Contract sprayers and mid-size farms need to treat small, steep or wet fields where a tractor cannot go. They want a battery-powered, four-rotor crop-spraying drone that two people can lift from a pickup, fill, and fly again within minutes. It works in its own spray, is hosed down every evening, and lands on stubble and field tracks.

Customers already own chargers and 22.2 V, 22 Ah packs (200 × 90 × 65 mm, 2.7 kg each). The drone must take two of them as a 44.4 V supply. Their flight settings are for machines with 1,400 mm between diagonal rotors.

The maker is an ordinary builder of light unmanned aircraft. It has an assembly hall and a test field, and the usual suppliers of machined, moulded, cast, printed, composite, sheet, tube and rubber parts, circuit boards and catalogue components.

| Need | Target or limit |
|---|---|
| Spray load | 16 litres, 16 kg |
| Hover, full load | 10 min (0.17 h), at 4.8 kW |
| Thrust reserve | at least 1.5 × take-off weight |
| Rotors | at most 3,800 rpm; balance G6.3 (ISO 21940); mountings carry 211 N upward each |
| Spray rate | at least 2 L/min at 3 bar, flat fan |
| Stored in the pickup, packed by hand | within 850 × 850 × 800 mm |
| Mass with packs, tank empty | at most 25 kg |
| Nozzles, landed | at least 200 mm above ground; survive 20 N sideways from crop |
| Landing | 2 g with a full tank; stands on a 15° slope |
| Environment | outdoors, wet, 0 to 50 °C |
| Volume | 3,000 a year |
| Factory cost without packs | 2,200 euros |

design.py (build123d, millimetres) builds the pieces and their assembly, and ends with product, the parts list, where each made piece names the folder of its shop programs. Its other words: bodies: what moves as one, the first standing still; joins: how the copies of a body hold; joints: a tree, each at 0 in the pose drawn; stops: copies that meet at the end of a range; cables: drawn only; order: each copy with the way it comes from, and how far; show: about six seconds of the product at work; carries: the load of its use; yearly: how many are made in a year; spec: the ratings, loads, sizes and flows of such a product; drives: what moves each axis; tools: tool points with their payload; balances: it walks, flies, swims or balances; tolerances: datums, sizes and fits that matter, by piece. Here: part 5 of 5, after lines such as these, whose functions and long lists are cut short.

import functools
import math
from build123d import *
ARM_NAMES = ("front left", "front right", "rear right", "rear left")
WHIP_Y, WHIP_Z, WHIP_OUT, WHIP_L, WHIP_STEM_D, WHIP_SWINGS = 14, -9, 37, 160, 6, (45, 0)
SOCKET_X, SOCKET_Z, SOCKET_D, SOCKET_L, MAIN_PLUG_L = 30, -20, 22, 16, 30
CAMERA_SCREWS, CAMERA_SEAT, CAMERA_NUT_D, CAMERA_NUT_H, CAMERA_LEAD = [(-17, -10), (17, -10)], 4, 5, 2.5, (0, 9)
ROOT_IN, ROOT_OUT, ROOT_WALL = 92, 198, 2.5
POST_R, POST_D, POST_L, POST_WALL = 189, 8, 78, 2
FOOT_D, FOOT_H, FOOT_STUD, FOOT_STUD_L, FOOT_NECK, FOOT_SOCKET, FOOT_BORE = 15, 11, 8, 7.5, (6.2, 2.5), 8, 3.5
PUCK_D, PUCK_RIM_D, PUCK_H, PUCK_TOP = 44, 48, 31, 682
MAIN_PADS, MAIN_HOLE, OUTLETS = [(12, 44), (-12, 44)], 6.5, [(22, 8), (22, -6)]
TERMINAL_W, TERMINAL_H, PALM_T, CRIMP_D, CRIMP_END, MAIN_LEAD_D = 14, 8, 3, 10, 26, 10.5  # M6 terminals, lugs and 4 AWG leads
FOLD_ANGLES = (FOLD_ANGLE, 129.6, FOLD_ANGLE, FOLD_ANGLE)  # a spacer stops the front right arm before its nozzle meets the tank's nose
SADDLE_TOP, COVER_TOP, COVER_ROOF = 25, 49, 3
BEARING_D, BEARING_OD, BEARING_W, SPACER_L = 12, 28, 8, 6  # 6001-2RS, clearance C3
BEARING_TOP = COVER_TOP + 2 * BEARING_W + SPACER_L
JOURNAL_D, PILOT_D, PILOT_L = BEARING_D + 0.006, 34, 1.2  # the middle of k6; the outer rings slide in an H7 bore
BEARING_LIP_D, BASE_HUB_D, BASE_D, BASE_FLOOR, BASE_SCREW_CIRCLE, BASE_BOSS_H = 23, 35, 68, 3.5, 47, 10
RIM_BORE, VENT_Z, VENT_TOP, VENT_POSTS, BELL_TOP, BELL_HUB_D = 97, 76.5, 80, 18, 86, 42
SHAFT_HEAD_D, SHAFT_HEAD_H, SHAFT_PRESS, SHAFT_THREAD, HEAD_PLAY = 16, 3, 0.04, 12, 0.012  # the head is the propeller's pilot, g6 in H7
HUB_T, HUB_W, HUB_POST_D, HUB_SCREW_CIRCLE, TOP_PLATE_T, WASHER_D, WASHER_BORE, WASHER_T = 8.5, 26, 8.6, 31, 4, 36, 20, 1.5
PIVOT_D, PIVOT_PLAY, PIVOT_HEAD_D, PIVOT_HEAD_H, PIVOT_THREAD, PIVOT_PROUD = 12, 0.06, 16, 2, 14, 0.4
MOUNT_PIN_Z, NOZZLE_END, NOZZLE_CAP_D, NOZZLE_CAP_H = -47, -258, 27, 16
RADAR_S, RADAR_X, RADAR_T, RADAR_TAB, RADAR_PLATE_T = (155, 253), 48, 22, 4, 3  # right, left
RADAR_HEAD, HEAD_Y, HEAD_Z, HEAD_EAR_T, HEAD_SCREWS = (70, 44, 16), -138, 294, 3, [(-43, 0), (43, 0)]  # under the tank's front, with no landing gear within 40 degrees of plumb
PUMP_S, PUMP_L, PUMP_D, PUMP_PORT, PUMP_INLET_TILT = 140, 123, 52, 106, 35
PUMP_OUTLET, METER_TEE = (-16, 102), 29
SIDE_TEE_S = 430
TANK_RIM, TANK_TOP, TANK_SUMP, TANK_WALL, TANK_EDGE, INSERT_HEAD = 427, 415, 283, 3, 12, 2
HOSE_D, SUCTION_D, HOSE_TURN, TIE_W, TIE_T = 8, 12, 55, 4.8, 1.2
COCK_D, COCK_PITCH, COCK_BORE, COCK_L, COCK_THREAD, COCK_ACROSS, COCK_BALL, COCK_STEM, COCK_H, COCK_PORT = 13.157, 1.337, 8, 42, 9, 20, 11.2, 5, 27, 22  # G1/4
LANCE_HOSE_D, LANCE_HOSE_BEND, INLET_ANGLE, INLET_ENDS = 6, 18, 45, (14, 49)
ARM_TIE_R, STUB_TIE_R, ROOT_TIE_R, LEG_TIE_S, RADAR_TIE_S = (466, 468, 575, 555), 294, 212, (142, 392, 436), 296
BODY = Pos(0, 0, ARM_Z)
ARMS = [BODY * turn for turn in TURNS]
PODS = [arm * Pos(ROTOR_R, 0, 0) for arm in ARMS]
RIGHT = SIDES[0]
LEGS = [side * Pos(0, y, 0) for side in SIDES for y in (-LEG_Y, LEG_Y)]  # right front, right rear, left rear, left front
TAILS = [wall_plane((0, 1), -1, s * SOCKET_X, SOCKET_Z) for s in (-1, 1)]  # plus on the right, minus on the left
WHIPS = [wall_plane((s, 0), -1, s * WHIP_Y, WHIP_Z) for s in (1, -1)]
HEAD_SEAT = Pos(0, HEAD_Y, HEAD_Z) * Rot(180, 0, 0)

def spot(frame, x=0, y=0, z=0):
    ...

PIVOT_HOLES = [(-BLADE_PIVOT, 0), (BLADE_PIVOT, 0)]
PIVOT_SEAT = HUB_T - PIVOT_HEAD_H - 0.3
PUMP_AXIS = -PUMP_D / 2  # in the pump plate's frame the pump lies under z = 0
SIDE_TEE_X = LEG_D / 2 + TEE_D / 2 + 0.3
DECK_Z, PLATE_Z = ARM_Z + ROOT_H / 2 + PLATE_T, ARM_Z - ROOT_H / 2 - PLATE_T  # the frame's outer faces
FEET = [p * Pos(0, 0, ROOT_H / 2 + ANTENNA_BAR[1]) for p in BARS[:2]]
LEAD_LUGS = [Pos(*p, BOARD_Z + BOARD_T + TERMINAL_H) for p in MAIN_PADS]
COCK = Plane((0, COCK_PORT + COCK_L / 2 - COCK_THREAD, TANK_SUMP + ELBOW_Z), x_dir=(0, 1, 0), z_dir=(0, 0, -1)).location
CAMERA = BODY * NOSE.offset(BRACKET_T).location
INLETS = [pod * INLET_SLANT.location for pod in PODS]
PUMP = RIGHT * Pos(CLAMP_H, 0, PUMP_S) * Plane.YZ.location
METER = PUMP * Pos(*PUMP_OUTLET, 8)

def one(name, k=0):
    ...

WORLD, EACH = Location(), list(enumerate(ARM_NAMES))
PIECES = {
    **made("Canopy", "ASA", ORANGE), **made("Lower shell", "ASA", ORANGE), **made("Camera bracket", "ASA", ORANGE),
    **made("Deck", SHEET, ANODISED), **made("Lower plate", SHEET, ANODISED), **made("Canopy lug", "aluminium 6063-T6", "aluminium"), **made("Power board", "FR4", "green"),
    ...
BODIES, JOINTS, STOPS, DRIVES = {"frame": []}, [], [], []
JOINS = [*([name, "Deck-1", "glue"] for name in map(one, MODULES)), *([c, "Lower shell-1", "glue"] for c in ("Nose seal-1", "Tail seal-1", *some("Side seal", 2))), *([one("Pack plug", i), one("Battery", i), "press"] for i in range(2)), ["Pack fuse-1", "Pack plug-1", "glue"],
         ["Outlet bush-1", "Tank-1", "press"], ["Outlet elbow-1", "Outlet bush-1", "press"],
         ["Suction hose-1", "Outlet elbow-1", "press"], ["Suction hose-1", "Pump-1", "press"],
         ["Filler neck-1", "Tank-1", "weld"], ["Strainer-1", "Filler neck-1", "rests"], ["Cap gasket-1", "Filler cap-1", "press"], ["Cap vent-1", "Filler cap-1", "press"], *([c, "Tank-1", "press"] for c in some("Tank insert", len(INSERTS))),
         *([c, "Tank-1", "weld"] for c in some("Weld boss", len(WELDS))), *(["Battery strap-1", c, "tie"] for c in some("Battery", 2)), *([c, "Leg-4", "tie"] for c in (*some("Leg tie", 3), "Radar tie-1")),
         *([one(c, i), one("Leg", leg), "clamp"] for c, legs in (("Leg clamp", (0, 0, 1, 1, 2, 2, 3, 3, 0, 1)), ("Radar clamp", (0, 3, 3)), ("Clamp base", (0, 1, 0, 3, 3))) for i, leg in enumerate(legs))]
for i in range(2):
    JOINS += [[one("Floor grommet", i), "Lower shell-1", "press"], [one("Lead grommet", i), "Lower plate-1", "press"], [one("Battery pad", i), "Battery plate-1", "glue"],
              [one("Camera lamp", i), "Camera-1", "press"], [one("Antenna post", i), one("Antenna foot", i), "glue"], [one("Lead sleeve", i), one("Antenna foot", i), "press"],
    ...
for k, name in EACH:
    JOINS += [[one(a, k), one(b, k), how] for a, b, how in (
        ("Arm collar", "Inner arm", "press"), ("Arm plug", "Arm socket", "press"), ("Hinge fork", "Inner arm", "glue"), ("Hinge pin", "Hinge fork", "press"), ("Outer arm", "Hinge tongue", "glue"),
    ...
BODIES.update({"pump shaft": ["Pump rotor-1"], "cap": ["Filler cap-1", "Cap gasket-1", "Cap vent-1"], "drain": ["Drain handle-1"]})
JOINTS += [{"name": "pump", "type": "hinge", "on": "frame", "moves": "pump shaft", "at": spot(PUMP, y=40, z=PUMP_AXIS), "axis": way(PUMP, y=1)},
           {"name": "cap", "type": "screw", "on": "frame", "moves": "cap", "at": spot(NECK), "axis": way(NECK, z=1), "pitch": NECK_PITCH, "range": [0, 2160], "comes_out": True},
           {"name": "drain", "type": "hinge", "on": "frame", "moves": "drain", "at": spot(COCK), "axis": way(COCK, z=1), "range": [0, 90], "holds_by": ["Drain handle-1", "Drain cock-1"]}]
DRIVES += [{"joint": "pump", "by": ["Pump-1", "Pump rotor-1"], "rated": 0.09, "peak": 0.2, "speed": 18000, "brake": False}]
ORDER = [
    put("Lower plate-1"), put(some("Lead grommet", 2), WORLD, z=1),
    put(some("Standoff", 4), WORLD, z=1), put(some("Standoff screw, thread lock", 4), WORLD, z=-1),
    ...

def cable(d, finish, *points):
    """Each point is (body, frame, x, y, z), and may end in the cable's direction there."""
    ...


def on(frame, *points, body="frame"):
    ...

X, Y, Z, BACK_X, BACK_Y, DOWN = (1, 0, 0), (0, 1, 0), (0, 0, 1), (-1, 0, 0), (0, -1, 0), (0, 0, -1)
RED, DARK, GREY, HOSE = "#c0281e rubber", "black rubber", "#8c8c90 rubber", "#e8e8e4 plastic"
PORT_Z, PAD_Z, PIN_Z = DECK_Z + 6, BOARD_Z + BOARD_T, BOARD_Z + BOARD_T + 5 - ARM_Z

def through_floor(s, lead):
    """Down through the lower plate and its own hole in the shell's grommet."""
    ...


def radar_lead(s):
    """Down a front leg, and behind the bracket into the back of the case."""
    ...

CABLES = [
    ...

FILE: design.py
    *(cable(MAIN_LEAD_D, colour, *on(BODY * tail.location, (0, 0, -SOCKET_L, DOWN)), *on(lug, (0, CRIMP_END, CRIMP_D / 2, BACK_Y))) for tail, lug, colour in zip(TAILS, LEAD_LUGS, (RED, DARK))),
    cable(4, DARK, *on(WORLD, (*OUTLETS[0], PAD_Z, Z), (50, 10, DECK_Z - 10), (72, 11, PORT_Z - 1), (94.5, 11, PORT_Z, X))),
    cable(3, GREY, *on(WORLD, (94.5, 0, PORT_Z, BACK_X), (25.5, 0, PORT_Z, BACK_X))),
    cable(3, GREY, *on(WORLD, (94.5, -11, PORT_Z, BACK_X), (70, -42, PORT_Z + 14), (28.5, -65, PORT_Z, BACK_X))),
    cable(4, DARK, *on(WORLD, (121.5, 0, PORT_Z, X), (136, 0, PORT_Z + 11, Z), (116, 10, PORT_Z + 20), (62, 66, PORT_Z + 14), (24.5, 67.5, PORT_Z, BACK_X))),
    cable(3, GREY, *on(WORLD, (-25.5, 0, PORT_Z, BACK_X), (-52, -32, PORT_Z + 12), (-28.5, -65, PORT_Z, X))),
    cable(3, GREY, *on(WORLD, (-28.5, -87, PORT_Z, BACK_X), (-48, -60, PORT_Z + 16), (-46, 40, PORT_Z + 16), (-24.5, 67.5, PORT_Z, X))),
    cable(3.5, DARK, *on(CAMERA, (*CAMERA_LEAD, 0, DOWN), (*CAMERA_LEAD, -12, DOWN)), *on(WORLD, (4, -85, 545), (42, -30, 556), (60, -14, DECK_Z + 2), (56, 40, PORT_Z + 16), (48, 92, PORT_Z + 6), (24.5, 100.5, PORT_Z, BACK_X))),
    *(cable(2, DARK, *on(BODY * WHIPS[i].location, (0, 0, -5.6, DOWN)), *on(WORLD, (s * 105, WHIP_Y, 541), (s * 74, 21, DECK_Z - 1), (s * 56, 58, PORT_Z + 6), (s * 24.5, 84, PORT_Z, (-s, 0, 0)))) for i, s in enumerate((1, -1))),
    *(cable(2.5, DARK, *on(FEET[i], (0, 0, FOOT_H - FOOT_SOCKET + POST_L, DOWN), (0, 0, -12, DOWN)), *on(ARMS[i], (POST_R - 14, 0, 5.5 + 7, BACK_X), (ROOT_IN, 0, 13, BACK_X)),
            *on(WORLD, (s * 56, -25, DECK_Z - 5), (s * 42, -8, PORT_Z), (s * 25.5, -3, PORT_Z, (-s, 0, 0)))) for i, s in enumerate((-1, 1))),
    radar_lead(1), radar_lead(-1),
    # from the terrain radar's case up the leg, and along the tank's underside to its head
    cable(4, DARK, *on(LEGS[3], (RADAR_X + 16, 0, RADAR_S[1] - 28, BACK_Y), (52, -16, 222), (28, -19, 223), (4, -21, 240), (-3, -19.5, 268), (-2.2, -12.6, RADAR_TIE_S, Z), (-14, -12, 316), (-36, -2, 316)),
          *on(WORLD, (-112, -78, 295), (-70, -108, 286)), *on(HEAD_SEAT, (-RADAR_HEAD[0] / 2, -15, RADAR_HEAD[2] / 2, X))),
    cable(4.5, DARK, *on(WORLD, (*OUTLETS[1], PAD_Z, Z), (52, -2, 553)), *through_floor(1, "pump"), *on(WORLD, (112, -4, 462)), *on(RIGHT, (0, -15, 410, DOWN), (-11, -15, PUMP_S + PUMP_L, DOWN))),
    cable(2.5, GREY, *on(WORLD, (25.5, 3, PORT_Z, X), (66, 5, DECK_Z - 2)), *through_floor(1, "meter"), *on(WORLD, (114, 8, 466)), *on(RIGHT, (4, -22, 410, DOWN), (14, -36, 290)), *on(METER, (-9, 0, 11, X))),
    cable(2.5, GREY, *on(WORLD, (25.5, 5.6, PORT_Z, X), (70, 8, DECK_Z - 1)), *through_floor(1, "pulse"), *on(WORLD, (116, 4, 468)), *on(RIGHT, (-2, -10, 410, DOWN), (-11, -8, PUMP_S + PUMP_L, DOWN))),
    # hoses from the flow meter to each side
    cable(HOSE_D, HOSE, *on(METER, (0, 19, METER_TEE, Y)), *on(RIGHT, (42, -6, 308), (23, 20, 358)), *on(LEGS[1], (SIDE_TEE_X, 0, SIDE_TEE_S - 16, Z))),
    cable(HOSE_D, HOSE, *on(METER, (0, -19, METER_TEE, BACK_Y)), *on(RIGHT, (40, -8, 172), (24, 28, 128), (12, 78, 126), (-12, 94, 176)), *on(WORLD, (160, 92, 262), (50, 92, 277), (-90, 84, 280)),
          *on(LEGS[2], (-22, -40, 305), (28, -26, 340), (30, -4, 385), (SIDE_TEE_X, 0, SIDE_TEE_S - 16, Z))),
]

STOWED = {joint: value for j in JOINTS for joint, value in j.get("after", {}).items()}
product = {
    "name": "Agricultural spraying quadcopter drone",
    "yearly": 3000,
    "pieces": PIECES,
    "bodies": BODIES,
    "joins": JOINS,
    "joints": JOINTS,
    "stops": STOPS,
    "drives": DRIVES,
    "tools": [{"on": "Tank-1", "at": [0, -12, 359], "payload_kg": 16}],  # the 16 litres that the tank takes up to its neck, as one mass
    "balances": True,
    "cables": CABLES,
    "order": ORDER,
    "carries": [{"on": ["Tank-1"], "newtons": 157}],
    "tolerances": {"Bell": {"datums": [[SHAFT_HEAD_D / 2 - 1, 0, BEARING_TOP], [BEARING_D / 2, 0, BELL_TOP - 5]],
                            "features": [{"at": [BEARING_D / 2, 0, BELL_TOP - 5], "size": "H7"}, {"at": [BELL_HUB_D / 2 - 4, 0, BELL_TOP], "place": 0.02}]},
                   "Motor shaft": {"datums": [[SHAFT_HEAD_D / 2 - 1, 0, BELL_TOP], [JOURNAL_D / 2, 0, COVER_TOP + 4]],
                                   "features": [{"at": [JOURNAL_D / 2, 0, COVER_TOP + 4], "size": "js6", "ra": 0.8}, {"at": [(BEARING_D + SHAFT_PRESS) / 2, 0, BELL_TOP - 5], "size": "js6"},
                                                {"at": [(SHAFT_HEAD_D - HEAD_PLAY) / 2, 0, BELL_TOP + 1], "size": "js6"}]},
                   "Motor base": {"datums": [[BASE_D / 2 - 4, 0, COVER_TOP], [BEARING_OD / 2, 0, COVER_TOP + 4]], "features": [{"at": [BEARING_OD / 2, 0, COVER_TOP + 4], "size": "H7"}]},
                   "Propeller hub": {"datums": [[0, HUB_W / 2, 0], [SHAFT_HEAD_D / 2, 0, HUB_T / 2]],
                                     "features": [{"at": [SHAFT_HEAD_D / 2, 0, HUB_T / 2], "size": "H7"}, *({"at": [x + PIVOT_D / 2, y, HUB_T / 2], "size": "H7", "position": 0.04} for x, y in PIVOT_HOLES)]},
                   "Pivot bush": {"datums": [[PIVOT_HEAD_D / 2 - 1, 0, 0], [(PIVOT_D + SHAFT_PRESS) / 2, 0, PIVOT_SEAT / 2]], "features": [{"at": [(PIVOT_D + SHAFT_PRESS) / 2, 0, PIVOT_SEAT / 2], "size": "js6"}]},
                   "together": [["Propeller hub", "Hub plate"], ["Hinge fork", "Hinge tongue"], ["Hinge tongue", "Outer arm"]]},
    "show": [{"move": {**{f"{name} rotor": 1440 * (-1) ** k for k, name in EACH}, "pump": 1440}, "seconds": 2.5, "steady": True},
             {"move": {joint: value + (1440 * (-1) ** ARM_NAMES.index(joint[:-6]) if joint.endswith("rotor") else 0) for joint, value in STOWED.items()}, "seconds": 1.2},
             {"move": {f"{name} fold": angle for name, angle in zip(ARM_NAMES, FOLD_ANGLES)}, "seconds": 1.6},
             {"move": {f"{name} fold": 0 for name in ARM_NAMES}, "seconds": 1.2}],
    "spec": {"grams": 21900,  # 16.5 kg and two packs of 2.7 kg
             "size": [None, None, PUCK_TOP], "volts": 44.4, "watts": 4800, "run_hours": 0.17, "use": "outdoor, wet", "celsius": [0, 50], "rpm": 3800,
             # the drain, and three stretches of the spray's path with the pump's valves and the pressure hoses between them, at the pump's shut-off pressure
             "flows": [{"of": "water", "bar": 0.1, "in": [0, 0, TANK_SUMP], "out": spot(PUMP, y=PUMP_PORT, z=PUMP_AXIS - 10), "bore": 6},
                       {"of": "water", "bar": 0.1, "in": [0, 0, TANK_SUMP], "out": spot(COCK, x=COCK_L / 2 - 3), "open": {"drain": 90}, "shut": {"drain": 0}, "bore": 6},
                       {"of": "water", "bar": 8, "in": spot(METER, z=-4), "out": spot(METER, y=15, z=METER_TEE), "bore": 5},
                       {"of": "water", "bar": 8, "in": spot(INLETS[0], z=INLET_ENDS[1] - 6), "out": spot(PODS[0], z=NOZZLE_END - 11), "bore": 3}],
             "loads": [{"on": one("Pod cover", k), "newtons": 211, "way": [0, 0, 1], "at": spot(PODS[k], z=COVER_TOP)} for k in range(4)]},
}
